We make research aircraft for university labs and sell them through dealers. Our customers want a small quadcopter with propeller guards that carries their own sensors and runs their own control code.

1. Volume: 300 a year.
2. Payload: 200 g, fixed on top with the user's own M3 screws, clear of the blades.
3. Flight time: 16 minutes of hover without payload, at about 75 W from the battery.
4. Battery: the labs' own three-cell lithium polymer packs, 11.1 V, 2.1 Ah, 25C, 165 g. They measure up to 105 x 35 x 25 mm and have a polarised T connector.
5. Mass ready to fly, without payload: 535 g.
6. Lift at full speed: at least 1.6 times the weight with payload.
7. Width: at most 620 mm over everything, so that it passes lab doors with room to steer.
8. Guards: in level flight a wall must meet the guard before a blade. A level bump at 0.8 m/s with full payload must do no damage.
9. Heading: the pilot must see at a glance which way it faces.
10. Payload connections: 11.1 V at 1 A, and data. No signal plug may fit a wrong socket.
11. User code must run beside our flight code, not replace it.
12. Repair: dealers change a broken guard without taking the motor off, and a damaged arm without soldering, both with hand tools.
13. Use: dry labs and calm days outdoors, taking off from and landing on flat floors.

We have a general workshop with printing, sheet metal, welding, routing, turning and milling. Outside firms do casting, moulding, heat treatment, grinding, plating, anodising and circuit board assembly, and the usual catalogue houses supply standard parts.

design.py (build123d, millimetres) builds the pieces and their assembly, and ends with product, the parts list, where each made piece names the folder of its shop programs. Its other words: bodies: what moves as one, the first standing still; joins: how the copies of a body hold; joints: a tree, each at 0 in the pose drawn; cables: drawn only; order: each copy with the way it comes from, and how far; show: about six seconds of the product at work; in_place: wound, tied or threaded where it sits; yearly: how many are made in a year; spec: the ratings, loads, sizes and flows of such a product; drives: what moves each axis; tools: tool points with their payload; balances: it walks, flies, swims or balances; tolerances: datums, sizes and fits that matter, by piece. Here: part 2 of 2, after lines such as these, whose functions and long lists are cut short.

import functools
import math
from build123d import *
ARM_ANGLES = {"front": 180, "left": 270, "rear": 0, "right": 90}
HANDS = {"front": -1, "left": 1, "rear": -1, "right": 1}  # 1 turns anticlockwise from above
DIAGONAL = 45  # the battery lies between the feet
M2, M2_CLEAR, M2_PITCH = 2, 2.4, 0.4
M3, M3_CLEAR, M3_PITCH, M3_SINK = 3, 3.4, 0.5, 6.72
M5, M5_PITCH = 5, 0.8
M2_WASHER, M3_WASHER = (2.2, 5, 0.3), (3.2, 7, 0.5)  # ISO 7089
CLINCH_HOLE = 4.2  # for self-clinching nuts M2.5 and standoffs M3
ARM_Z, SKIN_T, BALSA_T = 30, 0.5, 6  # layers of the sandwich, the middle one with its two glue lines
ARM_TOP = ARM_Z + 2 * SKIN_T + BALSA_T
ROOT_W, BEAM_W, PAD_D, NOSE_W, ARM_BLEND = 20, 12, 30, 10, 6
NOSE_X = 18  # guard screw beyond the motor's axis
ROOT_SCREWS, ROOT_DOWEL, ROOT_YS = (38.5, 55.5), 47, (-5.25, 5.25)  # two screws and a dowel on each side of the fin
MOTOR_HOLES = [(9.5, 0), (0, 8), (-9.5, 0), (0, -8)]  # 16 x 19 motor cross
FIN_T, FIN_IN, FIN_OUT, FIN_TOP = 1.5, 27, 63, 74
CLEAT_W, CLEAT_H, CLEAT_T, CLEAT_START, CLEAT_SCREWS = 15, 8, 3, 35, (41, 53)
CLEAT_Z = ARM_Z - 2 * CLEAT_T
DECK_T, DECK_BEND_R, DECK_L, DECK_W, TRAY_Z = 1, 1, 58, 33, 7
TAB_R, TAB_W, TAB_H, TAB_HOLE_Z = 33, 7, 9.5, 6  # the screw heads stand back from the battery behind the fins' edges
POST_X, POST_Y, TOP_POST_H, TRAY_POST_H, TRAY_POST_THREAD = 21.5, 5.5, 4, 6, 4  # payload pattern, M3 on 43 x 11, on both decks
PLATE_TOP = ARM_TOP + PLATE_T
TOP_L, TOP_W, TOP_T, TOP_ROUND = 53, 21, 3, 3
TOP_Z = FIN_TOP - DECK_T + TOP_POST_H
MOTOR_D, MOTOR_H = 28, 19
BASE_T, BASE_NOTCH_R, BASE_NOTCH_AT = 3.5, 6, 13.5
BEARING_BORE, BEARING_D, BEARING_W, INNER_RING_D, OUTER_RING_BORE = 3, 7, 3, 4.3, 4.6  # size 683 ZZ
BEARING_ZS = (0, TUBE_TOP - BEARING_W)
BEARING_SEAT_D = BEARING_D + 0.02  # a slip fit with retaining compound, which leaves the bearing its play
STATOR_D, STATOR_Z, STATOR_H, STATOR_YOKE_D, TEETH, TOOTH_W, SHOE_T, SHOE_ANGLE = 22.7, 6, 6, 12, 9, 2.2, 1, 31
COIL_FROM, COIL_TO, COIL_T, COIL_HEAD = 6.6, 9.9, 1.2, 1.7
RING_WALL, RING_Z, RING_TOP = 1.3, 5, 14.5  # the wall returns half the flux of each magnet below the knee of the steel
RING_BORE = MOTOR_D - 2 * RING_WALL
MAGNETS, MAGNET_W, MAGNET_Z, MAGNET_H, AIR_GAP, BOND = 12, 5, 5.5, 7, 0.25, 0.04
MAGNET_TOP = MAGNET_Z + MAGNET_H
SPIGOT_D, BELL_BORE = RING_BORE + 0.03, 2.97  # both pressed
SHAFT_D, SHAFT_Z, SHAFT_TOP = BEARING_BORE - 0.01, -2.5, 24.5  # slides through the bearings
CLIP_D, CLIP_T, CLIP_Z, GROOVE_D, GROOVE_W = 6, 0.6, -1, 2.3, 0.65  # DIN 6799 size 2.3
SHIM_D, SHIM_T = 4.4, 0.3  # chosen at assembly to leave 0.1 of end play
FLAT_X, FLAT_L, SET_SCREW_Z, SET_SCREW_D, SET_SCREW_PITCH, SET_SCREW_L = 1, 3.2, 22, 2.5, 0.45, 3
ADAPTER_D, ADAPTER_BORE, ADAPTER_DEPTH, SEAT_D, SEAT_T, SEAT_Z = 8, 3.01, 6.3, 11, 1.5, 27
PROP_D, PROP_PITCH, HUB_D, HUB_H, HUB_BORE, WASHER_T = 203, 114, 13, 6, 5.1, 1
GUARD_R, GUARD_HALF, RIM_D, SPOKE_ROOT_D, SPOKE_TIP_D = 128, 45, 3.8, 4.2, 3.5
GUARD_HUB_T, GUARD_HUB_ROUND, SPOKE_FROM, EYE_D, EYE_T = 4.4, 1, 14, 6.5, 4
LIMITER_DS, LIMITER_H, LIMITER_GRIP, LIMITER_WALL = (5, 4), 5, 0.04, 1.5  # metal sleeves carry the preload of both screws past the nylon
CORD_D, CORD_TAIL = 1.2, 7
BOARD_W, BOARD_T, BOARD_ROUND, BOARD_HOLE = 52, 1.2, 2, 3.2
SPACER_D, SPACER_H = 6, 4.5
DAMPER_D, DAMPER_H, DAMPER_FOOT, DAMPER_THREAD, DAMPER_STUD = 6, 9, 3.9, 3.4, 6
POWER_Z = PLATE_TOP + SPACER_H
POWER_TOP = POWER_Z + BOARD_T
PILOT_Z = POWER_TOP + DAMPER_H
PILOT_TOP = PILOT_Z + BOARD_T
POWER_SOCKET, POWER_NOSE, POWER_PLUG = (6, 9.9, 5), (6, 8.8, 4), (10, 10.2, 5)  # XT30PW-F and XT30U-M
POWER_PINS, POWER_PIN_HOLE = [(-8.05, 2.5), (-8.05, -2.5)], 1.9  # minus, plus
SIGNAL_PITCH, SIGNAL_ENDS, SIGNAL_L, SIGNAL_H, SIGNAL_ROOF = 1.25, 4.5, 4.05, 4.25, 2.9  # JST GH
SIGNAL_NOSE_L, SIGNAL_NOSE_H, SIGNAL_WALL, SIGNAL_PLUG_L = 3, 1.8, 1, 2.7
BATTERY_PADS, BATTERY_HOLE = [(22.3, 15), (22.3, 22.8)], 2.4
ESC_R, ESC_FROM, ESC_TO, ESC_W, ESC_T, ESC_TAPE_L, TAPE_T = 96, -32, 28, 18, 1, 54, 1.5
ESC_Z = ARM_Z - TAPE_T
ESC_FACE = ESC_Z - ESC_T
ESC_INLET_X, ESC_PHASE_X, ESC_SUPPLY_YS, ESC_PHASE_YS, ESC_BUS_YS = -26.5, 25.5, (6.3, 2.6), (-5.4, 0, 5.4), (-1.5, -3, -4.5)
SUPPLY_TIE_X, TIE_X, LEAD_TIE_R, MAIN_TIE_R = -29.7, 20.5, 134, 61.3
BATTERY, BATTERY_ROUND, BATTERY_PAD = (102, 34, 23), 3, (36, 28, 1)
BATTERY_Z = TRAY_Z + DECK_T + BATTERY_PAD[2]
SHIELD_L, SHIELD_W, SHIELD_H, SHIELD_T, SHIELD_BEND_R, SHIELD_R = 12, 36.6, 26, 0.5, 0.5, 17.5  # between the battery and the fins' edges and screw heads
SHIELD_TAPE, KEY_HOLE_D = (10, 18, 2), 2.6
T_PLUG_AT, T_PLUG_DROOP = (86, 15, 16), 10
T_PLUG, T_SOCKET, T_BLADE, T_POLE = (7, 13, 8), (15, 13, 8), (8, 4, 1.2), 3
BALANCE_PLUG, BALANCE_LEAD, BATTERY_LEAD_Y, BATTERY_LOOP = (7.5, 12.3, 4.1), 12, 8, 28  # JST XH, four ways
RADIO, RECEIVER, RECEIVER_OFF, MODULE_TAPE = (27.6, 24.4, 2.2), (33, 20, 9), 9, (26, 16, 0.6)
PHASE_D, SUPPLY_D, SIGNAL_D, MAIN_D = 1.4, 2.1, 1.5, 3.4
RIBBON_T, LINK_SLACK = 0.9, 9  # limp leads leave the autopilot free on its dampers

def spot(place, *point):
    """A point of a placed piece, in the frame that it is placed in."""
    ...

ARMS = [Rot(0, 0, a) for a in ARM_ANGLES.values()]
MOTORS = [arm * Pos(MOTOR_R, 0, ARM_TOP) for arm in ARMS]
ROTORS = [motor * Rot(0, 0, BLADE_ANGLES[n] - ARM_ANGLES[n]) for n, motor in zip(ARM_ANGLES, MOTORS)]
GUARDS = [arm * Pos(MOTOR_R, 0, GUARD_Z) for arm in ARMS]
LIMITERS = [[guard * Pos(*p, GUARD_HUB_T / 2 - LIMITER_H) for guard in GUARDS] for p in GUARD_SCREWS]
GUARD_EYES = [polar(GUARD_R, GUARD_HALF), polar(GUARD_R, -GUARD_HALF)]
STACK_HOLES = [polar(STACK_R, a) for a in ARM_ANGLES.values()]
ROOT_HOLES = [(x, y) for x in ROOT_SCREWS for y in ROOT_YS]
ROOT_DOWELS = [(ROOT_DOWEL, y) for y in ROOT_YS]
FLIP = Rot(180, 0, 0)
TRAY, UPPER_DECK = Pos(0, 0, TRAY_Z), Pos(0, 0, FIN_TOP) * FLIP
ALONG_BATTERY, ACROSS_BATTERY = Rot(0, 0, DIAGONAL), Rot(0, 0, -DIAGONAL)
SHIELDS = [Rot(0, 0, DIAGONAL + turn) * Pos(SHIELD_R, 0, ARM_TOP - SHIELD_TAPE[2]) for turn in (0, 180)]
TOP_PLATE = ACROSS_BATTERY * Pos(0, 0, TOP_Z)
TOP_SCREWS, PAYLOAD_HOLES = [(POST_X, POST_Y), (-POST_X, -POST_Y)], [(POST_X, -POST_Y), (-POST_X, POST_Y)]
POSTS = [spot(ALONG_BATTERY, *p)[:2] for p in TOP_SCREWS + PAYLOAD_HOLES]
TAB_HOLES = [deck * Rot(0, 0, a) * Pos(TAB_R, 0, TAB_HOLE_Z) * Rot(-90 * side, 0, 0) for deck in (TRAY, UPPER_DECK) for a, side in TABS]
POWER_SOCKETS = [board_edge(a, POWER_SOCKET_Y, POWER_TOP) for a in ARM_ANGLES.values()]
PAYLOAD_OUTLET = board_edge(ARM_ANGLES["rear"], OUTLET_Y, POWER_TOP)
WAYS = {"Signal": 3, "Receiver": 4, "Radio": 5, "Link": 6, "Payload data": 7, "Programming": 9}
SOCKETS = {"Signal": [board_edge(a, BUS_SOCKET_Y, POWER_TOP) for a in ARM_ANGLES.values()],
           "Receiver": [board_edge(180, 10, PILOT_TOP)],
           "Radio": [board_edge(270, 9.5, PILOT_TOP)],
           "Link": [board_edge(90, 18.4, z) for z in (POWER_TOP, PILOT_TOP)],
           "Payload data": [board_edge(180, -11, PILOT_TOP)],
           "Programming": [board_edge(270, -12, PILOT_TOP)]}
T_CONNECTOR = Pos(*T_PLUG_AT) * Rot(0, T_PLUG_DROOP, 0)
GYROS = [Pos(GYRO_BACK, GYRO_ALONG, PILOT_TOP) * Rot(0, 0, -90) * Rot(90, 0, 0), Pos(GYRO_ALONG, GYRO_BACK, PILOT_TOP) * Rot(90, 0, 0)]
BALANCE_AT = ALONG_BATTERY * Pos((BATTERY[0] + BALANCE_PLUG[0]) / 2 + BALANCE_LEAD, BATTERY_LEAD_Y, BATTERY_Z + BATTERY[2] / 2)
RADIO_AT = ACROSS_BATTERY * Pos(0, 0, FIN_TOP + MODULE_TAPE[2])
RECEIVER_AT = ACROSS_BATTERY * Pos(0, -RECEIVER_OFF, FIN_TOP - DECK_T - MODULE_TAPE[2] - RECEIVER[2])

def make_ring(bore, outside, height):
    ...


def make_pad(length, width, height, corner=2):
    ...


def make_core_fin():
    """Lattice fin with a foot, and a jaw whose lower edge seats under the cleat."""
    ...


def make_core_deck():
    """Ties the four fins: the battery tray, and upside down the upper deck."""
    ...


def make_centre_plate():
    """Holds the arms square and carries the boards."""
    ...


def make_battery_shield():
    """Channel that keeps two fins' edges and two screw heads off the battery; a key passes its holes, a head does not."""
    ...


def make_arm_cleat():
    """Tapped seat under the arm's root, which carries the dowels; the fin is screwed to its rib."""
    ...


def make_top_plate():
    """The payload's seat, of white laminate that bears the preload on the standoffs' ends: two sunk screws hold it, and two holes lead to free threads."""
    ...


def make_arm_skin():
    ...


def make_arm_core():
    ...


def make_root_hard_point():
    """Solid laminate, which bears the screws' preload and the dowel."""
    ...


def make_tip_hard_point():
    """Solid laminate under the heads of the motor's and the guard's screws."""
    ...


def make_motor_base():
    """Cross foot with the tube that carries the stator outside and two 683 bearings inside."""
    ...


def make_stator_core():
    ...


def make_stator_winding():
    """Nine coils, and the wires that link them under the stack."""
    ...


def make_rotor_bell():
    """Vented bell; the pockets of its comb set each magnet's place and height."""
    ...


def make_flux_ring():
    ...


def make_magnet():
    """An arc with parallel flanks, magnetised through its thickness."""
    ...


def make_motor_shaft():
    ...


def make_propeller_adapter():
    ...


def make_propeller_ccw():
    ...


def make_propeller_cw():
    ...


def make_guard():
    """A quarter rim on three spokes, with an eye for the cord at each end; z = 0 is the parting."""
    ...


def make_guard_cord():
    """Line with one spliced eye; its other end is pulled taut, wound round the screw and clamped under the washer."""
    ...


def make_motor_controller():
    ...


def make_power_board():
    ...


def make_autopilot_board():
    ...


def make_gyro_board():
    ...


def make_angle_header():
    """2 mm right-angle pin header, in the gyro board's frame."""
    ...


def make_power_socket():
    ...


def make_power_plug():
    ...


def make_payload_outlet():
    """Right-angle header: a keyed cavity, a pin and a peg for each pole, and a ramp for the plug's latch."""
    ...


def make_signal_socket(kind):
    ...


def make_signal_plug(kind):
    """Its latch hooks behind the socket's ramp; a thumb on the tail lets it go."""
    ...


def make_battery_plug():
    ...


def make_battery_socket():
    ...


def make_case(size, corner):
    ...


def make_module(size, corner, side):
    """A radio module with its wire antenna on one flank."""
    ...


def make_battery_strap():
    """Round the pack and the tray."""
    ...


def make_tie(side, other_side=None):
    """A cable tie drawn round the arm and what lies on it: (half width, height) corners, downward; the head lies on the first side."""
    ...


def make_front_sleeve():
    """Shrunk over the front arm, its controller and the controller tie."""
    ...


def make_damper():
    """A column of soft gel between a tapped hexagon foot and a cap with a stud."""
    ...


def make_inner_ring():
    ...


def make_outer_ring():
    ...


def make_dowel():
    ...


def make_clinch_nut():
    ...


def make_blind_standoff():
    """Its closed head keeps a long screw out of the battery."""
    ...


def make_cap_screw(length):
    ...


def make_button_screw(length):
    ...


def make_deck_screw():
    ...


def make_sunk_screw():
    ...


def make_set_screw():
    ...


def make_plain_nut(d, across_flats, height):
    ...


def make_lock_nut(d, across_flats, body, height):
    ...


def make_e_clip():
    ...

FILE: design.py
if __name__ == "__main__":
    fin, deck, cleat = make_core_fin(), make_core_deck(), make_arm_cleat()
    skin, arm_core, root_point, tip_point = make_arm_skin(), make_arm_core(), make_root_hard_point(), make_tip_hard_point()
    base, stator, winding = make_motor_base(), make_stator_core(), make_stator_winding()
    bell, flux_ring, magnet, shaft, adapter = make_rotor_bell(), make_flux_ring(), make_magnet(), make_motor_shaft(), make_propeller_adapter()
    outer_ring, inner_ring = make_outer_ring(), make_inner_ring()
    shim, clip, set_screw = make_ring(BEARING_BORE, SHIM_D, SHIM_T), make_e_clip(), make_set_screw()
    cw, ccw, guard, cord = make_propeller_cw(), make_propeller_ccw(), make_guard(), make_guard_cord()
    washer, big_nut, nut = make_ring(5.3, 10, WASHER_T), make_lock_nut(M5, 8, 4.7, 6.2), make_lock_nut(M2, 4, 1.6, 2.2)
    cleat_screw, cord_screw, arm_screw, guard_screw = (make_cap_screw(length) for length in (6, 10, 12, 16))
    stack_screw, long_screw, deck_screw, top_screw = make_button_screw(10), make_button_screw(16), make_deck_screw(), make_sunk_screw()
    guard_washer, small_washer, pilot_nut = make_ring(*M3_WASHER), make_ring(*M2_WASHER), make_plain_nut(M3, 5.5, 2.4)
    limiter, small_limiter = make_ring(M3_WASHER[0], LIMITER_DS[0], LIMITER_H), make_ring(M2_WASHER[0], LIMITER_DS[1], LIMITER_H)
    dowel, clinch_nut, top_post, tray_post = make_dowel(), make_clinch_nut(), make_ring(M3, CLINCH_HOLE, TOP_POST_H), make_blind_standoff()
    controller, gyro, header = make_motor_controller(), make_gyro_board(), make_angle_header()
    spacer, damper = make_ring(BOARD_HOLE, SPACER_D, SPACER_H), make_damper()
    controller_tape, module_tape = make_pad(ESC_TAPE_L, BEAM_W, TAPE_T), make_pad(*MODULE_TAPE)
    shield, shield_tape = make_battery_shield(), make_pad(*SHIELD_TAPE)
    round_root = [(ROOT_W / 2, ARM_TOP), (ROOT_W / 2, ARM_Z)]
    controller_tie = make_tie([(BEAM_W / 2, ARM_TOP), (ESC_W / 2, ESC_Z), (ESC_W / 2, ESC_FACE)])
    supply_tie = make_tie([(ESC_W / 2, ARM_TOP), (ESC_W / 2, ESC_FACE), (ESC_SUPPLY_YS[0] + SUPPLY_D / 3, ESC_FACE - SUPPLY_D)])
    lead_tie = make_tie([(BEAM_W / 2, ARM_TOP), (BEAM_W / 2, ARM_Z), (2 * PHASE_D, ARM_Z - 1.3 * PHASE_D)])
    main_tie = make_tie([(y + 2 * MAIN_D, z) for y, z in round_root], round_root)
    power_socket, power_plug = make_power_socket(), make_power_plug()
    sockets, plugs = {kind: make_signal_socket(kind) for kind in WAYS}, {kind: make_signal_plug(kind) for kind in WAYS}
    assembly = Compound(children=[
        Pos(0, 0, ARM_TOP) * make_centre_plate(),  # Centre plate-1
        *[s * shield_tape for s in SHIELDS],  # Shield tape
        *[s * Pos(0, 0, -SHIELD_H) * shield for s in SHIELDS],  # Battery shield
        *[a * Pos(0, FIN_T / 2) * Rot(90, 0, 0) * fin for a in ARMS],  # Core fin
        TRAY * deck,  # Core deck-1
        UPPER_DECK * deck,  # Core deck-2
        *[a * cleat for a in ARMS],  # Arm cleat
        *[a * Pos(*p, ARM_Z - CLEAT_T) * dowel for a in ARMS for p in ROOT_DOWELS],  # Root dowel
        *[a * Pos(x, -FIN_T / 2, CLEAT_Z) * Rot(90, 0, 0) * cleat_screw for a in ARMS for x in CLEAT_SCREWS],  # Cleat screw, thread lock
        *[h * Pos(0, 0, FIN_T / 2 + DECK_T) * deck_screw for h in TAB_HOLES],  # Deck screw, thread lock
        *[h * FLIP * Pos(0, 0, FIN_T / 2) * clinch_nut for h in TAB_HOLES],  # Deck nut
        *[a * Pos(0, 0, z) * skin for a in ARMS for z in (ARM_Z, ARM_TOP - SKIN_T)],  # Arm skin
        *[a * Pos(0, 0, ARM_Z + SKIN_T) * arm_core for a in ARMS],  # Arm core
        *[a * Pos(0, y, ARM_Z + SKIN_T) * root_point for a in ARMS for y in ROOT_YS],  # Root hard point
        *[a * Pos(0, 0, ARM_Z + SKIN_T) * tip_point for a in ARMS],  # Tip hard point
        *[a * Pos(*p, PLATE_TOP) * arm_screw for a in ARMS for p in ROOT_HOLES],  # Arm screw, thread lock
        *[m * base for m in MOTORS],  # Motor base
        *[m * stator for m in MOTORS],  # Motor stator
        *[m * winding for m in MOTORS],  # Stator winding
        *[m * Pos(0, 0, z) * outer_ring for m in MOTORS for z in BEARING_ZS],  # Bearing outer ring
        *[r * Pos(0, 0, z) * inner_ring for r in ROTORS for z in BEARING_ZS],  # Bearing inner ring
        *[r * bell for r in ROTORS],  # Rotor bell
        *[r * flux_ring for r in ROTORS],  # Flux ring
        *[r * Rot(0, 0, 360 * k / MAGNETS) * magnet for r in ROTORS for k in range(0, MAGNETS, 2)],  # North magnet
        *[r * Rot(0, 0, 360 * k / MAGNETS) * magnet for r in ROTORS for k in range(1, MAGNETS, 2)],  # South magnet
        *[r * shaft for r in ROTORS],  # Motor shaft
        *[r * Pos(0, 0, CLIP_Z + CLIP_T) * shim for r in ROTORS],  # Shim washer
        *[r * Pos(0, 0, CLIP_Z) * clip for r in ROTORS],  # E-clip
        *[r * adapter for r in ROTORS],  # Propeller adapter
        *[r * Pos(FLAT_X + SET_SCREW_L, 0, SET_SCREW_Z) * Rot(0, 90, 0) * set_screw for r in ROTORS],  # Set screw, thread lock
        *[r * Pos(0, 0, SEAT_Z) * cw for r in ROTORS[0::2]],  # Propeller CW
        *[r * Pos(0, 0, SEAT_Z) * ccw for r in ROTORS[1::2]],  # Propeller CCW
        *[r * Pos(0, 0, SEAT_Z + HUB_H) * washer for r in ROTORS],  # Hub washer
        *[r * Pos(0, 0, SEAT_Z + HUB_H + WASHER_T) * big_nut for r in ROTORS],  # Hub nut
        *[g * guard for g in GUARDS[0::3]],  # Yellow guard
        *[g * guard for g in GUARDS[1:3]],  # Black guard
        *[g * Pos(*h, GUARD_HUB_T / 2) * FLIP * stack_screw for g in GUARDS for h in MOTOR_HOLES[1:]],  # Motor screw, thread lock
        *[s * limiter for s in LIMITERS[0]],  # Guard sleeve
        *[s * FLIP * guard_washer for s in LIMITERS[0]],  # Guard washer
        *[s * FLIP * Pos(0, 0, M3_WASHER[2]) * long_screw for s in LIMITERS[0]],  # Long motor screw, thread lock
        *[s * small_limiter for s in LIMITERS[1]],  # Nose sleeve
        *[s * FLIP * small_washer for s in LIMITERS[1]],  # Nose washer
        *[s * FLIP * Pos(0, 0, M2_WASHER[2]) * guard_screw for s in LIMITERS[1]],  # Guard screw
        *[m * Pos(NOSE_X, 0) * Rot(0, 0, 90) * nut for m in MOTORS],  # Guard nut
        *[g * Pos(*GUARD_EYES[0], (EYE_T + CORD_D) / 2) * Rot(0, 0, 90 + GUARD_HALF) * cord for g in GUARDS],  # Guard cord
        *[g * Pos(*e, EYE_T / 2 + CORD_D) * small_washer for g in GUARDS for e in GUARD_EYES],  # Eye washer
        *[g * Pos(*e, EYE_T / 2 + CORD_D + M2_WASHER[2]) * cord_screw for g in GUARDS for e in GUARD_EYES],  # Eye screw
        *[g * Pos(*e, -EYE_T / 2) * FLIP * nut for g in GUARDS for e in GUARD_EYES],  # Eye nut
        *[a * Pos(ESC_R + ESC_FROM + ESC_TAPE_L / 2, 0, ESC_Z) * controller_tape for a in ARMS],  # Controller tape
        *[a * Pos(ESC_R, 0, ESC_Z) * FLIP * controller for a in ARMS],  # Motor controller board
        *[a * Pos(ESC_R + TIE_X, 0) * controller_tie for a in ARMS],  # Controller tie
        *[a * Pos(ESC_R + SUPPLY_TIE_X, 0) * Rot(0, 0, 180) * supply_tie for a in ARMS],  # Supply tie
        Pos(MAIN_TIE_R, 0) * main_tie,  # Main lead tie-1
        *[a * Pos(LEAD_TIE_R, 0) * lead_tie for a in ARMS],  # Lead tie
        ARMS[0] * make_front_sleeve(),  # Front sleeve-1
        *[Pos(*h, PLATE_TOP) * spacer for h in STACK_HOLES],  # Spacer
        *[UPPER_DECK * Pos(*p, DECK_T) * FLIP * top_post for p in POSTS],  # Top standoff
        *[TRAY * Pos(*p, DECK_T) * FLIP * tray_post for p in POSTS],  # Tray standoff
        Pos(0, 0, POWER_Z) * make_power_board(),  # Power board-1
        *[Pos(*h, POWER_TOP) * damper for h in STACK_HOLES],  # Damper
        *[Pos(*h, ARM_TOP) * FLIP * stack_screw for h in STACK_HOLES],  # Stack screw, thread lock
        Pos(0, 0, PILOT_Z) * make_autopilot_board(),  # Autopilot board-1
        *[Pos(*h, PILOT_TOP) * pilot_nut for h in STACK_HOLES],  # Autopilot nut, thread lock
        *[g * gyro for g in GYROS],  # Gyro board
        *[g * header for g in GYROS],  # Angle header
        *[s * power_socket for s in POWER_SOCKETS],  # Power socket
        *[s * power_plug for s in POWER_SOCKETS],  # Power plug
        *[s * sockets["Signal"] for s in SOCKETS["Signal"]],  # Signal socket
        *[s * plugs["Signal"] for s in SOCKETS["Signal"]],  # Signal plug
        *[s * sockets["Link"] for s in SOCKETS["Link"]],  # Link socket
        *[s * plugs["Link"] for s in SOCKETS["Link"]],  # Link plug
        SOCKETS["Receiver"][0] * sockets["Receiver"],  # Receiver socket-1
        SOCKETS["Receiver"][0] * plugs["Receiver"],  # Receiver plug-1
        SOCKETS["Radio"][0] * sockets["Radio"],  # Radio socket-1
        SOCKETS["Radio"][0] * plugs["Radio"],  # Radio plug-1
        PAYLOAD_OUTLET * make_payload_outlet(),  # Payload supply socket-1
        SOCKETS["Payload data"][0] * sockets["Payload data"],  # Payload data socket-1
        SOCKETS["Programming"][0] * sockets["Programming"],  # Programming socket-1
        RADIO_AT * Pos(0, 0, -MODULE_TAPE[2]) * module_tape,  # Module tape-1
        RECEIVER_AT * Pos(0, 1, RECEIVER[2]) * module_tape,  # Module tape-2
        RADIO_AT * make_module(RADIO, 0.5, 1),  # Data radio-1
        RECEIVER_AT * make_module(RECEIVER, 1, -1),  # Receiver-1
        TOP_PLATE * make_top_plate(),  # Top plate-1
        *[TOP_PLATE * Pos(*p, TOP_T) * top_screw for p in TOP_SCREWS],  # Top screw
        ALONG_BATTERY * Pos(0, 0, TRAY_Z + DECK_T) * make_pad(*BATTERY_PAD),  # Foam pad-1
        ALONG_BATTERY * Pos(0, 0, BATTERY_Z) * make_case(BATTERY, BATTERY_ROUND),  # Battery-1
        BALANCE_AT * make_case(BALANCE_PLUG, 0.5),  # Balance plug-1
        ALONG_BATTERY * TRAY * make_battery_strap(),  # Strap-1
        T_CONNECTOR * make_battery_plug(),  # T plug-1
        T_CONNECTOR * make_battery_socket(),  # T socket-1
    ])


# ---------------------------------------------------------------- joins, cables and order
UP, DOWN = [0, 0, 1], [0, 0, -1]
PROPELLERS = ["Propeller CW-1", "Propeller CCW-1", "Propeller CW-2", "Propeller CCW-2"]
GUARD_COPIES = ["Yellow guard-1", "Black guard-1", "Black guard-2", "Yellow guard-2"]


def copies(name, count, k=0):
    """The k-th set of count copies of a piece."""
    return [f"{name}-{k * count + n + 1}" for n in range(count)]


def way(place, *direction):
    return [round(b - a, 6) for a, b in zip(spot(place, 0, 0, 0), spot(place, *direction))]


def put(names, direction=UP, travel=30):
    return {"put": [names] if isinstance(names, str) else names, "from": direction, "travel": travel}


def thread(male, d, pitch, start, end):
    return {"male": male, "d": d, "pitch": pitch, "from": start, "to": end}


def magnet_copies(k):
    return [copies(f"{pole} magnet", MAGNETS // 2, k) for pole in ("North", "South")]


def rotor_copies(k):
    single = ("Rotor bell", "Flux ring", "Motor shaft", "Shim washer", "E-clip", "Propeller adapter", "Set screw, thread lock", "Hub washer", "Hub nut")
    return [*[f"{name}-{k + 1}" for name in single], PROPELLERS[k], *sum(magnet_copies(k), []), *copies("Bearing inner ring", 2, k)]


def fin_nuts(k):
    """The numbers of the two clinch nuts in the k-th fin."""
    return [n for n, hole in enumerate(TAB_HOLES, 1) if math.dist(spot(hole, 0, 0, 0)[:2], spot(ARMS[k], TAB_R, 0, 0)[:2]) < TAB_W]


def arm_joins(k):
    n, skins, points, dowels = k + 1, copies("Arm skin", 2, k), copies("Root hard point", 2, k), copies("Root dowel", 2, k)
    return [*[[s, layer, "glue"] for s in skins for layer in (f"Arm core-{n}", *points, f"Tip hard point-{n}")],
            *[[dowel, f"Arm cleat-{n}", "press"] for dowel in dowels],
            *[[dowel, point, "glue"] for dowel, point in zip(dowels, points)],
            *[[f"Deck nut-{m}", f"Core fin-{n}", "press"] for m in fin_nuts(k)],
            *[[f"{name} sleeve-{n}", GUARD_COPIES[k], "press"] for name in ("Guard", "Nose")],
            *[[ring, f"Motor base-{n}", "glue"] for ring in copies("Bearing outer ring", 2, k)],
            [f"Motor stator-{n}", f"Motor base-{n}", "glue"],
            [f"Motor shaft-{n}", f"Rotor bell-{n}", "press"],
            [f"Flux ring-{n}", f"Rotor bell-{n}", "press"],  # pressed and bonded
            *[[m, f"Flux ring-{n}", "glue"] for m in sum(magnet_copies(k), [])],
            [f"Controller tape-{n}", skins[0], "glue"],
            [f"Controller tape-{n}", f"Motor controller board-{n}", "glue"],
            *[[tie, held, "tie"] for tie in (f"Controller tie-{n}", f"Supply tie-{n}") for held in (skins[1], f"Motor controller board-{n}")],
            [f"Lead tie-{n}", f"Arm core-{n}", "tie"],
            [f"Power socket-{n}", "Power board-1", "solder"],
            [f"Power plug-{n}", f"Power socket-{n}", "press"]]  # held by its sprung contacts and parted by hand


def cable(d, colour, *points):
    return {"d": d, "finish": f"{colour} rubber", "through": [["frame", *p] for p in points]}


def via(place, point, direction):
    return [list(spot(place, *point)), way(place, *direction)]


def half_turn(place, span):
    """A lead that leaves a place along its x and comes back a span higher."""
    return [via(place * Pos(0, 0, span / 2) * Rot(0, -angle, 0), (0, 0, -span / 2), (1, 0, 0)) for angle in range(0, 181, 30)]


def signal_end(kind, k=0):
    """Where the lead leaves the k-th plug of a kind."""
    return SOCKETS[kind][k] * Pos(SIGNAL_PLUG_L, 0, SIGNAL_ROOF / 2)


def arm_cables(k):
    arm, out, leads = ARMS[k], (1, 0, 0), []
    for colour, (_, pin), pad, flank in zip(("black", "red"), POWER_PINS, reversed(ESC_SUPPLY_YS), (-12, -15)):
        leads.append(cable(SUPPLY_D, colour, via(POWER_SOCKETS[k], (POWER_PLUG[0], pin, POWER_SOCKET[2] / 2), out),
                           via(arm, (45.5, flank, 36), (0.25, -0.05, -1)), via(arm, (53, flank + 3.5, 25), (1, 0.8, -0.2)),
                           *[via(arm, (ESC_R + x, -pad, ESC_FACE - SUPPLY_D / 2), out) for x in (SUPPLY_TIE_X, ESC_INLET_X)]))
    leads.append(cable(SIGNAL_D, "black", via(signal_end("Signal", k), (0, 0, 0), out), via(arm, (41, 11.5, 36), (0.5, 0.05, -1)), via(arm, (52, 8.5, 25.5), (1, -0.6, -0.15)),
                       *[via(arm, (ESC_R + x, -ESC_BUS_YS[1], ESC_FACE - SIGNAL_D / 2), out) for x in (SUPPLY_TIE_X, ESC_INLET_X)]))
    for lane, pad in zip((-1, 0, 1), ESC_PHASE_YS):
        beside = lane * (PHASE_D + 0.1)
        leads.append(cable(PHASE_D, "black", via(arm, (ESC_R + ESC_PHASE_X, pad, ESC_FACE - PHASE_D / 2), (1, 0, -0.2)),
                           via(arm, (LEAD_TIE_R, beside, ARM_Z - 0.65 * PHASE_D), out),
                           via(arm, (146.5 + beside / 2, beside - 8, 23.5), (0.7, -0.7, 0)),
                           via(arm, (152 + beside, -17, 31.5), (0.3, 0, 1)),
                           via(MOTORS[k] * Rot(0, 0, DIAGONAL), (-MOTOR_D / 2 - 2, -beside, 2.4), (1, 0, 0.2)),
                           via(MOTORS[k] * Rot(0, 0, DIAGONAL), (-COIL_TO + 1, -beside, STATOR_Z - COIL_HEAD - PHASE_D / 2), (1, 0, 0.2))))
    return leads


def core_cables():
    here, out, leads = Pos(), (1, 0, 0), []
    for colour, side, pad in zip(("red", "black"), (-1, 1), BATTERY_PADS):
        tied = (MAIN_TIE_R, (ROOT_W + side * MAIN_D) / 2 + MAIN_D, (ARM_Z + ARM_TOP) / 2)
        leads.append(cable(MAIN_D, colour, via(here, (*pad, POWER_TOP + MAIN_D / 2), (1, 0, 0.1)), via(here, (43, 16 + 2.5 * side, 44), (1, -0.2 - 0.1 * side, -0.3)),
                           via(here, tied, (1, 0, -0.9)), via(T_CONNECTOR, (-T_PLUG[0], side * T_POLE, 0), out)))
        leads.append(cable(MAIN_D, colour, *half_turn(T_CONNECTOR * Pos(T_SOCKET[0], side * T_POLE) * Rot(-90, 0, 0), BATTERY_LOOP - 2 * side * T_POLE),
                           via(ALONG_BATTERY, (BATTERY[0] / 2, -BATTERY_LEAD_Y - side * T_POLE, T_PLUG_AT[2]), (-1, 0, 0))))
    pilot_leads = PILOT_TOP + SIGNAL_ROOF / 2
    ends = {"Receiver": via(RECEIVER_AT, (-5, -RECEIVER[1] / 2, RECEIVER[2] / 2), (0.5, 1, 0)),
            "Radio": via(RADIO_AT, (RADIO[0] / 2, -10, RADIO[2] / 2), (-1, 0, 0))}
    return [*leads,
            cable(RIBBON_T, "black", via(signal_end("Link"), (0, 0, 0), out), *half_turn(signal_end("Link") * Pos(LINK_SLACK, 0), PILOT_TOP - POWER_TOP),
                  via(signal_end("Link", 1), (0, 0, 0), (-1, 0, 0))),
            *[cable(RIBBON_T, "black", *half_turn(signal_end(kind), end[0][2] - pilot_leads), end) for kind, end in ends.items()],
            cable(SIGNAL_D, "black", *[via(BALANCE_AT, (-BALANCE_PLUG[0] / 2 - x, 0, BALANCE_PLUG[2] / 2), out) for x in (BALANCE_LEAD, 0)])]


def arm_steps(k):
    """One arm, built aside with its cleat, fin, motor, guard and controller.

    The layers are stacked on the pins of a jig; core and hard points are sanded to 5.8, and the sandwich cures between stops, 7 +-0.1 thick.
    The rotor is balanced on its shaft to 0.15 g mm (G6.3) with putty inside the skirt.
    """
    n, arm, skins, rotor = k + 1, ARMS[k], copies("Arm skin", 2, k), ROTORS[k]
    lower, upper = zip(copies("Bearing outer ring", 2, k), copies("Bearing inner ring", 2, k))
    rotor_steps = [{"put": [f"Rotor bell-{n}"]}, put(f"Motor shaft-{n}"), put(f"Flux ring-{n}", DOWN), *[put(poles, DOWN) for poles in magnet_copies(k)]]
    motor_steps = [{"put": [f"Motor base-{n}"]}, put(list(lower), DOWN), put(list(upper)), put([f"Motor stator-{n}", f"Stator winding-{n}"]),
                   {"group": f"rotor {n}", "steps": rotor_steps}, put(f"@rotor {n}"), put(f"Shim washer-{n}", DOWN),
                   put(f"E-clip-{n}", way(rotor, -1, 0, 0)), put(f"Propeller adapter-{n}"), put(f"Set screw, thread lock-{n}", way(rotor, 1, 0, 0))]
    guard_steps = [{"put": [GUARD_COPIES[k]]}, put([f"Guard sleeve-{n}", f"Nose sleeve-{n}"], DOWN)]
    fin_steps = [{"put": [f"Core fin-{n}"]}, *[put(f"Deck nut-{m}", way(TAB_HOLES[m - 1], 0, 0, -1)) for m in fin_nuts(k)]]
    cleat_steps = [{"put": [f"Arm cleat-{n}"]}, put(copies("Root dowel", 2, k))]
    return [{"put": [skins[0]]}, put(f"Arm core-{n}"), put([*copies("Root hard point", 2, k), f"Tip hard point-{n}"]), put(skins[1]),
            {"group": f"guard {n}", "steps": guard_steps}, put(f"@guard {n}", DOWN),
            put(f"Nose washer-{n}", DOWN), put(f"Guard screw-{n}", DOWN), put(f"Guard nut-{n}"),
            {"group": f"motor {n}", "steps": motor_steps}, put(f"@motor {n}"), put(f"Guard washer-{n}", DOWN),
            put([*copies("Motor screw, thread lock", 3, k), f"Long motor screw, thread lock-{n}"], DOWN),
            put(f"Controller tape-{n}", DOWN), put(f"Motor controller board-{n}", DOWN),
            {"put": [f"Controller tie-{n}", f"Lead tie-{n}"], "in_place": "tied"},
            *([put("Front sleeve-1", way(arm, -1, 0, 0), 100)] if k == 0 else []), {"put": [f"Supply tie-{n}"], "in_place": "tied"},
            {"group": f"cleat {n}", "steps": cleat_steps}, put(f"@cleat {n}", DOWN),
            {"group": f"fin {n}", "steps": fin_steps}, put(f"@fin {n}", way(arm, -1, 0, 0), 40),
            put(copies("Cleat screw, thread lock", 2, k), way(arm, 0, -1, 0))]


def mounting_steps(k):
    """The fin runs into the centre plate's slot, the arm rises until its dowels are home, and its four screws follow at once."""
    return [{"group": f"arm {k + 1}", "steps": arm_steps(k)}, {"put": [f"@arm {k + 1}"], "path": [[0, 0, -3], way(ARMS[k], 40, 0, 0)]},
            put(copies("Arm screw, thread lock", len(ROOT_HOLES), k), UP, 50)]


def deck_steps(k):
    """The four screws of the tray (0) or the upper deck (1)."""
    return [put(f"Deck screw, thread lock-{n + 1}", way(TAB_HOLES[n], 0, 0, 1), 8) for n in range(4 * k, 4 * k + 4)]


def made(folder, material, finish, **more):
    return {"folder": folder, "material": material, "finish": finish, **more}


def bought(name, material, finish, grams, **more):
    return {"bought": name, "material": material, "finish": finish, "grams": grams, **more}


POWER_BOARD_SOCKETS = [*copies("Signal socket", 4), "Link socket-1", "Payload supply socket-1"]
AUTOPILOT_SOCKETS = ["Link socket-2", "Receiver socket-1", "Radio socket-1", "Payload data socket-1", "Programming socket-1"]
PLUGGED = ("Signal", "Link", "Receiver", "Radio")
WOUND_STATOR = "wound stator 22.7 x 6, 9 teeth, for a sensorless brushless motor 11.1 V 80 W 1000 rpm/V"
product = {
    "name": "Research quadcopter with propeller guards",
    "yearly": 300,
    "pieces": {
        "Centre plate": made("centre_plate", "phenolic laminate", "#1c1c1f plastic"),
        "Core fin": made("core_fin", "aluminium 5052-H32", "#454447 anodised"),
        "Core deck": made("core_deck", "aluminium 5052-H32", "#454447 anodised"),
        "Battery shield": made("battery_shield", "stainless steel 304", "stainless steel"),
        "Arm cleat": made("arm_cleat", "aluminium 6061-T6", "#1d1c22 anodised"),
        "Arm skin": made("arm_skin", "phenolic laminate", "#1c1c1f plastic"),
        "Arm core": made("arm_core", "cedar", "#1c1c1f paint"),
        "Root hard point": made("root_hard_point", "phenolic laminate", "#1c1c1f plastic"),
        "Tip hard point": made("tip_hard_point", "phenolic laminate", "#1c1c1f plastic"),
        "Motor base": made("motor_base", "aluminium 6061-T6", "#1d1c22 anodised"),
        "Rotor bell": made("rotor_bell", "aluminium 6061-T6", "#1d1c22 anodised"),
        "Flux ring": made("flux_ring", "mild steel S235", "blackened steel"),
        "Motor shaft": made("motor_shaft", "stainless steel 420", "stainless steel"),
        "Propeller adapter": made("propeller_adapter", "aluminium 7075-T6", "#1d1c22 anodised"),
        "Yellow guard": made("guard", "PA6-GF30", "#d9cf62 plastic"),
        "Black guard": made("guard", "PA6-GF30", "#1e1c20 plastic"),
        "Top plate": made("top_plate", "G10 laminate", "white plastic"),
        "Motor controller board": made("motor_controller", "FR4", "black plastic"),
        "Power board": made("power_board", "FR4", "black plastic"),
        "Autopilot board": made("autopilot_board", "FR4", "black plastic"),
        "Gyro board": made("gyro_board", "FR4", "black plastic"),
        "Motor stator": bought(WOUND_STATOR, "electrical steel M270-35A", "#3d5a45 paint", 8.5),
        "Stator winding": bought(WOUND_STATOR, "copper", "copper", 4.5),
        "North magnet": bought("neodymium arc magnet N42SH 7 x 5 x 1.1, north on the hollow face, end marked red", "neodymium", "nickel", 0.29),
        "South magnet": bought("neodymium arc magnet N42SH 7 x 5 x 1.1, south on the hollow face", "neodymium", "nickel", 0.29),
        "Propeller CW": bought("flexible two-blade propeller 8 x 4.5 inch, 5 mm bore, clockwise, balanced", "PA6", "#55555a plastic", 6),
        "Propeller CCW": bought("flexible two-blade propeller 8 x 4.5 inch, 5 mm bore, anticlockwise, balanced", "PA6", "#55555a plastic", 6),
        "Bearing outer ring": {"bought": "BEARING 683"},
        "Bearing inner ring": {"bought": "BEARING 683"},
        "Shim washer": bought("shim washer 3 x 4.4 x 0.3", "stainless steel 304", "stainless steel", 0.02),
        "E-clip": {"bought": "DIN6799 2.3"},
        "Set screw, thread lock": {"bought": "ISO4026 M2.5x3", "finish": "blackened steel"},
        "Hub washer": {"bought": "ISO7089 M5", "finish": "blackened steel"},
        "Hub nut": {"bought": "ISO7040 M5"},
        "Cleat screw, thread lock": {"bought": "ISO4762 M2x6", "finish": "zinc steel"},
        "Deck screw, thread lock": {"bought": "ISO7380 M2.5x5"},
        "Deck nut": {"bought": "CLINCH M2.5", "finish": "blackened steel"},
        "Arm screw, thread lock": {"bought": "ISO4762 M2x12", "finish": "blackened steel"},
        "Root dowel": {"bought": "ISO2338 2x12"},
        "Motor screw, thread lock": {"bought": "ISO7380 M3x10"},
        "Long motor screw, thread lock": {"bought": "ISO7380 M3x16"},
        "Guard washer": {"bought": "ISO7089 M3", "finish": "blackened steel"},
        "Guard sleeve": bought("aluminium spacer 3.2 x 5 x 5", "aluminium 6061-T6", "aluminium", 0.16),
        "Nose sleeve": bought("aluminium spacer 2.2 x 4 x 5", "aluminium 6061-T6", "aluminium", 0.12),
        "Nose washer": {"bought": "ISO7089 M2", "finish": "blackened steel"},
        "Eye washer": {"bought": "ISO7089 M2", "finish": "blackened steel"},
        "Guard screw": {"bought": "ISO4762 M2x16", "finish": "blackened steel"},
        "Guard nut": {"bought": "ISO10511 M2", "finish": "blackened steel"},
        "Eye screw": {"bought": "ISO4762 M2x10", "finish": "blackened steel"},
        "Eye nut": {"bought": "ISO10511 M2", "finish": "blackened steel"},
        "Stack screw, thread lock": {"bought": "ISO7380 M3x10"},
        "Autopilot nut, thread lock": {"bought": "ISO4032 M3", "finish": "blackened steel"},
        "Top screw": {"bought": "ISO10642 M3x6", "finish": "zinc steel"},
        "Top standoff": {"bought": "STANDOFF M3x4", "finish": "blackened steel"},
        "Tray standoff": bought("blind self-clinching standoff M3 x 6 for a 4.2 hole", "free-cutting steel 11SMnPb30", "blackened steel", 0.45,
                                threads=[thread(False, M3, M3_PITCH, [0, 0, TRAY_POST_H], [0, 0, TRAY_POST_H - TRAY_POST_THREAD])]),
        "Guard cord": bought("braided aramid cord 1.1 mm with one spliced eye, 300 long", "fabric", "#b4aaa8 fabric", 0.3),
        "Controller tape": bought("double-sided foam tape 54 x 12 x 1.5", "foam", "black foam", 0.25),
        "Module tape": bought("double-sided foam tape 26 x 16 x 0.6", "foam", "grey foam", 0.15),
        "Shield tape": bought("double-sided foam tape 18 x 10 x 2", "foam", "black foam", 0.2),
        "Foam pad": bought("self-adhesive non-slip foam pad 36 x 28 x 1", "foam", "black foam", 0.2),
        "Controller tie": bought("cable tie 2.5 x 100", "PA6", "black plastic", 0.2),
        "Supply tie": bought("cable tie 2.5 x 100", "PA6", "black plastic", 0.2),
        "Main lead tie": bought("cable tie 2.5 x 100", "PA6", "black plastic", 0.2),
        "Lead tie": bought("cable tie 2.5 x 100", "PA6", "black plastic", 0.15),
        "Front sleeve": bought("heat-shrink sleeve 25 mm, 54 long", "PVC", "#ff3b2a plastic", 1.4, flexible=True),
        "Spacer": bought("nylon spacer 3.2 x 6 x 4.5", "PA6", "black plastic", 0.1),
        "Damper": bought("silicone gel vibration mount 6 x 9, 0.37 N/mm upright, 0.08 N/mm sideways, M3 female below, M3 x 6 stud above",
                         "silicone", "black rubber", 0.9,  # its foot and cap are metal
                         threads=[thread(False, M3, M3_PITCH, [0, 0, 0], [0, 0, DAMPER_THREAD]),
                                  thread(True, M3, M3_PITCH, [0, 0, DAMPER_H], [0, 0, DAMPER_H + DAMPER_STUD])]),
        "Angle header": bought("right-angle pin header 1 x 4, 2 mm pitch", "brass C260", "black plastic", 0.15),
        "Power socket": bought("XT30 connector socket XT30PW-F, 15 A", "PA6", "black plastic", 1.1),
        "Power plug": bought("XT30 connector plug XT30U-M, 15 A", "PA6", "black plastic", 0.8),
        "Payload supply socket": bought("Molex Nano-Fit connector header 105313-1102, 8 A", "PA6", "black plastic", 0.3),
        **{f"{kind} socket": bought(f"JST GH connector header SM{ways:02}B-GHS-TB, 1 A", "PA6", "#3a3a3c plastic", round(0.08 + 0.03 * ways, 2)) for kind, ways in WAYS.items()},
        **{f"{kind} plug": bought(f"JST GH connector plug GHR-{WAYS[kind]:02}V-S, 1 A", "PA6", "#3a3a3c plastic", round(0.03 * WAYS[kind], 2)) for kind in PLUGGED},
        "Data radio": bought("2.4 GHz serial radio module 3.3 V 0.2 W with wire antenna", "FR4", "#5a6470 plastic", 3.5),
        "Receiver": bought("2.4 GHz remote-control receiver 5 V 0.2 W, PPM output, with wire antenna", "ABS", "#77777a plastic", 6),
        # A flight pack has no protection circuit of its own.
        "Battery": bought("lithium polymer battery 3S 11.1 V 2.1 Ah 25C with balance lead", "lithium polymer", "#33333f plastic", 165),
        "Balance plug": bought("JST XH connector plug XHP-4, 3 A", "PA6", "white plastic", 0.4),
        "Strap": bought("hook-and-loop strap 16 x 160", "fabric", "black fabric", 2),
        "T plug": bought("T connector plug, polarised, 50 A", "PA6", "#b8404a plastic", 2),
        "T socket": bought("T connector socket, polarised, 50 A", "PA6", "#b8404a plastic", 2.5),
    },
    "bodies": {"frame": ["Centre plate-1"], **{f"{name} rotor": rotor_copies(k) for k, name in enumerate(ARM_ANGLES)}},

    "joins": [
        *[join for k in range(len(ARMS)) for join in arm_joins(k)],
        ["Front sleeve-1", "Controller tie-1", "tie"],  # shrunk on with heat
        ["Main lead tie-1", "Arm core-3", "tie"],
        *[[socket, "Power board-1", "solder"] for socket in POWER_BOARD_SOCKETS],
        *[[socket, "Autopilot board-1", "solder"] for socket in AUTOPILOT_SOCKETS],
        *[[f"{kind} plug-{n}", f"{kind} socket-{n}", "snap"] for kind in PLUGGED for n, _ in enumerate(SOCKETS[kind], 1)],
        *[[post, deck, "press"] for name, deck in (("Tray", "Core deck-1"), ("Top", "Core deck-2")) for post in copies(f"{name} standoff", len(POSTS))],
        *[[f"Angle header-{n}", board, "solder"] for n in (1, 2) for board in (f"Gyro board-{n}", "Autopilot board-1")],
        *[[f"Module tape-{n}", held, "glue"] for n, module in ((1, "Data radio-1"), (2, "Receiver-1")) for held in (module, "Core deck-2")],
        ["Foam pad-1", "Core deck-1", "glue"],
        *[[f"Shield tape-{n}", held, "glue"] for n in (1, 2) for held in (f"Battery shield-{n}", "Centre plate-1")],
        ["Strap-1", "Battery-1", "tie"], ["Strap-1", "Core deck-1", "tie"],  # closed by hook and loop
        ["T plug-1", "T socket-1", "press"],  # held by its leaf springs and parted by hand
    ],
    "joints": [{"name": f"{name} rotor", "type": "hinge", "on": "frame", "moves": f"{name} rotor", "at": list(spot(motor, 0, 0, STATOR_Z)), "axis": UP}
               for name, motor in zip(ARM_ANGLES, MOTORS)],
    # Direct drive, 7,800 rpm at most; no brake, and commutation from the windings' back voltage.
    # The ratings hold in the propeller's slipstream, which cools the motor.
    "drives": [{"joint": f"{name} rotor", "by": [f"Motor stator-{k + 1}", f"Flux ring-{k + 1}"], "rated": 0.05, "peak": 0.09, "speed": 7800 * 6, "brake": False}
               for k, name in enumerate(ARM_ANGLES)],
    # The payload is screwed on the top plate, clear of feet, strap and blades; a gripper may hang on the tray's standoffs instead.
    "tools": [{"on": "Top plate-1", "at": [0, 0, TOP_Z + TOP_T], "payload_kg": 0.2}],
    "balances": True,
    # Rails:
    #   11.1 V, 40 A peak, 7 A in hover: battery (52 A), T connector (50 A), 14 AWG pair tied to the rear arm, 50 A fuse and main transistors.
    #   11.1 V, 10 A peak, to each arm: a 15 A fuse of its own, XT30 (15 A), 18 AWG pair tied down before its solder joints.
    #   11.1 V, 1 A, for the payload: a 1.5 A fuse and a latching two-way socket (8 A) on the power board, which bears all that the fuse lets through.
    #   5 V, 0.3 A: step-down converter on the autopilot, for gyros, receiver and the 3.3 V regulator.
    #   3.3 V, 0.2 A: regulator on the autopilot, for both processors, accelerometer, compass, barometer and data radio.
    #   3.3 V, 20 mA: a regulator on each motor controller, for its processor and shunt amplifier.
    # Each motor: three 20 AWG phase wires (10 A at peak torque) from the bridge of its controller. By its shunt the controller holds
    #   10 A for 5 s at most, then falls back to the 6 A of the rated torque, and shuts a stalled motor off.
    #   Its bus lead has three cores (data, clock, address) and no ground, so that no motor current can return through it.
    # Autopilot: a latched six-core lead from the power board (11.1 V behind a 0.75 A fuse and ground, both doubled; data, clock).
    # Roll and pitch gyros: angle headers to the flight processor's converter; yaw gyro, accelerometer, compass and barometer are on the autopilot.
    # Receiver and data radio: a four-core and a five-core lead to the autopilot.
    # Free at the autopilot's edges: the boot loaders of both processors (nine ways), and serial line, two-wire bus and two pins for the payload (seven).
    # Low battery: the autopilot sounds its buzzer; nothing cuts the supply, which would drop the craft.
    # Stop: the power board's slide switch opens the main transistors; the T connector isolates the battery.
    "cables": [*[lead for k in range(len(ARMS)) for lead in arm_cables(k)], *core_cables()],
    "order": [
        {"put": ["Centre plate-1"]},
        put(copies("Spacer", 4)),
        {"group": "power", "steps": [{"put": ["Power board-1"]}, put([*copies("Power socket", 4), *POWER_BOARD_SOCKETS])]},
        put("@power"), put(copies("Damper", 4)), put(copies("Stack screw, thread lock", 4), DOWN),
        put(copies("Shield tape", 2), DOWN), put(copies("Battery shield", 2), DOWN),
        {"group": "autopilot", "steps": [
            {"put": ["Autopilot board-1"]}, put(AUTOPILOT_SOCKETS),
            *[step for n, place in enumerate(GYROS, 1) for step in (
                {"group": f"gyro {n}", "steps": [{"put": [f"Gyro board-{n}"]}, put(f"Angle header-{n}", way(place, 0, 0, 1))]}, put(f"@gyro {n}"))]]},
        put("@autopilot"), put(copies("Autopilot nut, thread lock", 4)),
        *[step for k in range(len(ARMS)) for step in mounting_steps(k)],
        {"group": "tray", "steps": [{"put": ["Core deck-1"]}, put(copies("Tray standoff", 4)), put("Foam pad-1")]}, put("@tray", DOWN), *deck_steps(0),
        {"group": "top", "steps": [
            {"put": ["Core deck-2"]}, put(copies("Top standoff", 4), DOWN), put("Module tape-1"), put("Data radio-1"), put("Top plate-1"),
            put(copies("Top screw", 2)), put("Module tape-2", DOWN), put("Receiver-1", DOWN)]},
        put("@top"), *deck_steps(1),
        *[put(f"Power plug-{n}", way(socket, 1, 0, 0), 12) for n, socket in enumerate(POWER_SOCKETS, 1)],
        *[put(f"{kind} plug-{n}", way(socket, 1, 0, 0), 12) for kind in PLUGGED for n, socket in enumerate(SOCKETS[kind], 1)],
        {"put": ["Main lead tie-1"], "in_place": "tied"},
        put(copies("Guard cord", 4)), put(copies("Eye washer", 8)), put(copies("Eye screw", 8)), put(copies("Eye nut", 8), DOWN),
        put(PROPELLERS), put(copies("Hub washer", 4)), put(copies("Hub nut", 4)),
        put(["Battery-1", "Balance plug-1"], way(ALONG_BATTERY, 1, 0, 0), 110),
        {"put": ["Strap-1"], "in_place": "tied"},  # wrapped round and pressed shut
        put("T plug-1", DOWN), put("T socket-1", way(T_CONNECTOR, 1, 0, 0), 12),
    ],
    "show": [{"move": {f"{name} rotor": HANDS[name] * (turns + more * HANDS[name]) * 360 for name in ARM_ANGLES}, "seconds": 2, "steady": True}
             for turns, more in ((2, 0), (8, 0), (14, 2))],
    "tolerances": {
        "Motor base": {"features": [{"at": [BEARING_SEAT_D / 2, 0, z + BEARING_W / 2], "size": "JS6"} for z in BEARING_ZS]},
        "Rotor bell": {"features": [{"at": [BELL_BORE / 2, 0, RING_TOP], "size": "JS7"}, {"at": [SPIGOT_D / 2, 0, (MAGNET_TOP + RING_TOP) / 2], "size": "js6"}]},
        "Flux ring": {"features": [{"at": [RING_BORE / 2, 0, MAGNET_TOP], "size": "JS6"}]},
        "Motor shaft": {"features": [{"at": [SHAFT_D / 2, 0, STATOR_Z], "size": "h5"}]},
    },
    "spec": {"grams": 535, "volts": 11.1, "watts": 75, "run_hours": 0.27, "rpm": 7800,
             "loads": [{"on": base, "newtons": 5, "way": UP, "at": list(spot(motor, 0, 0, BASE_T))} for base, motor in zip(copies("Motor base", 4), MOTORS)]},
}
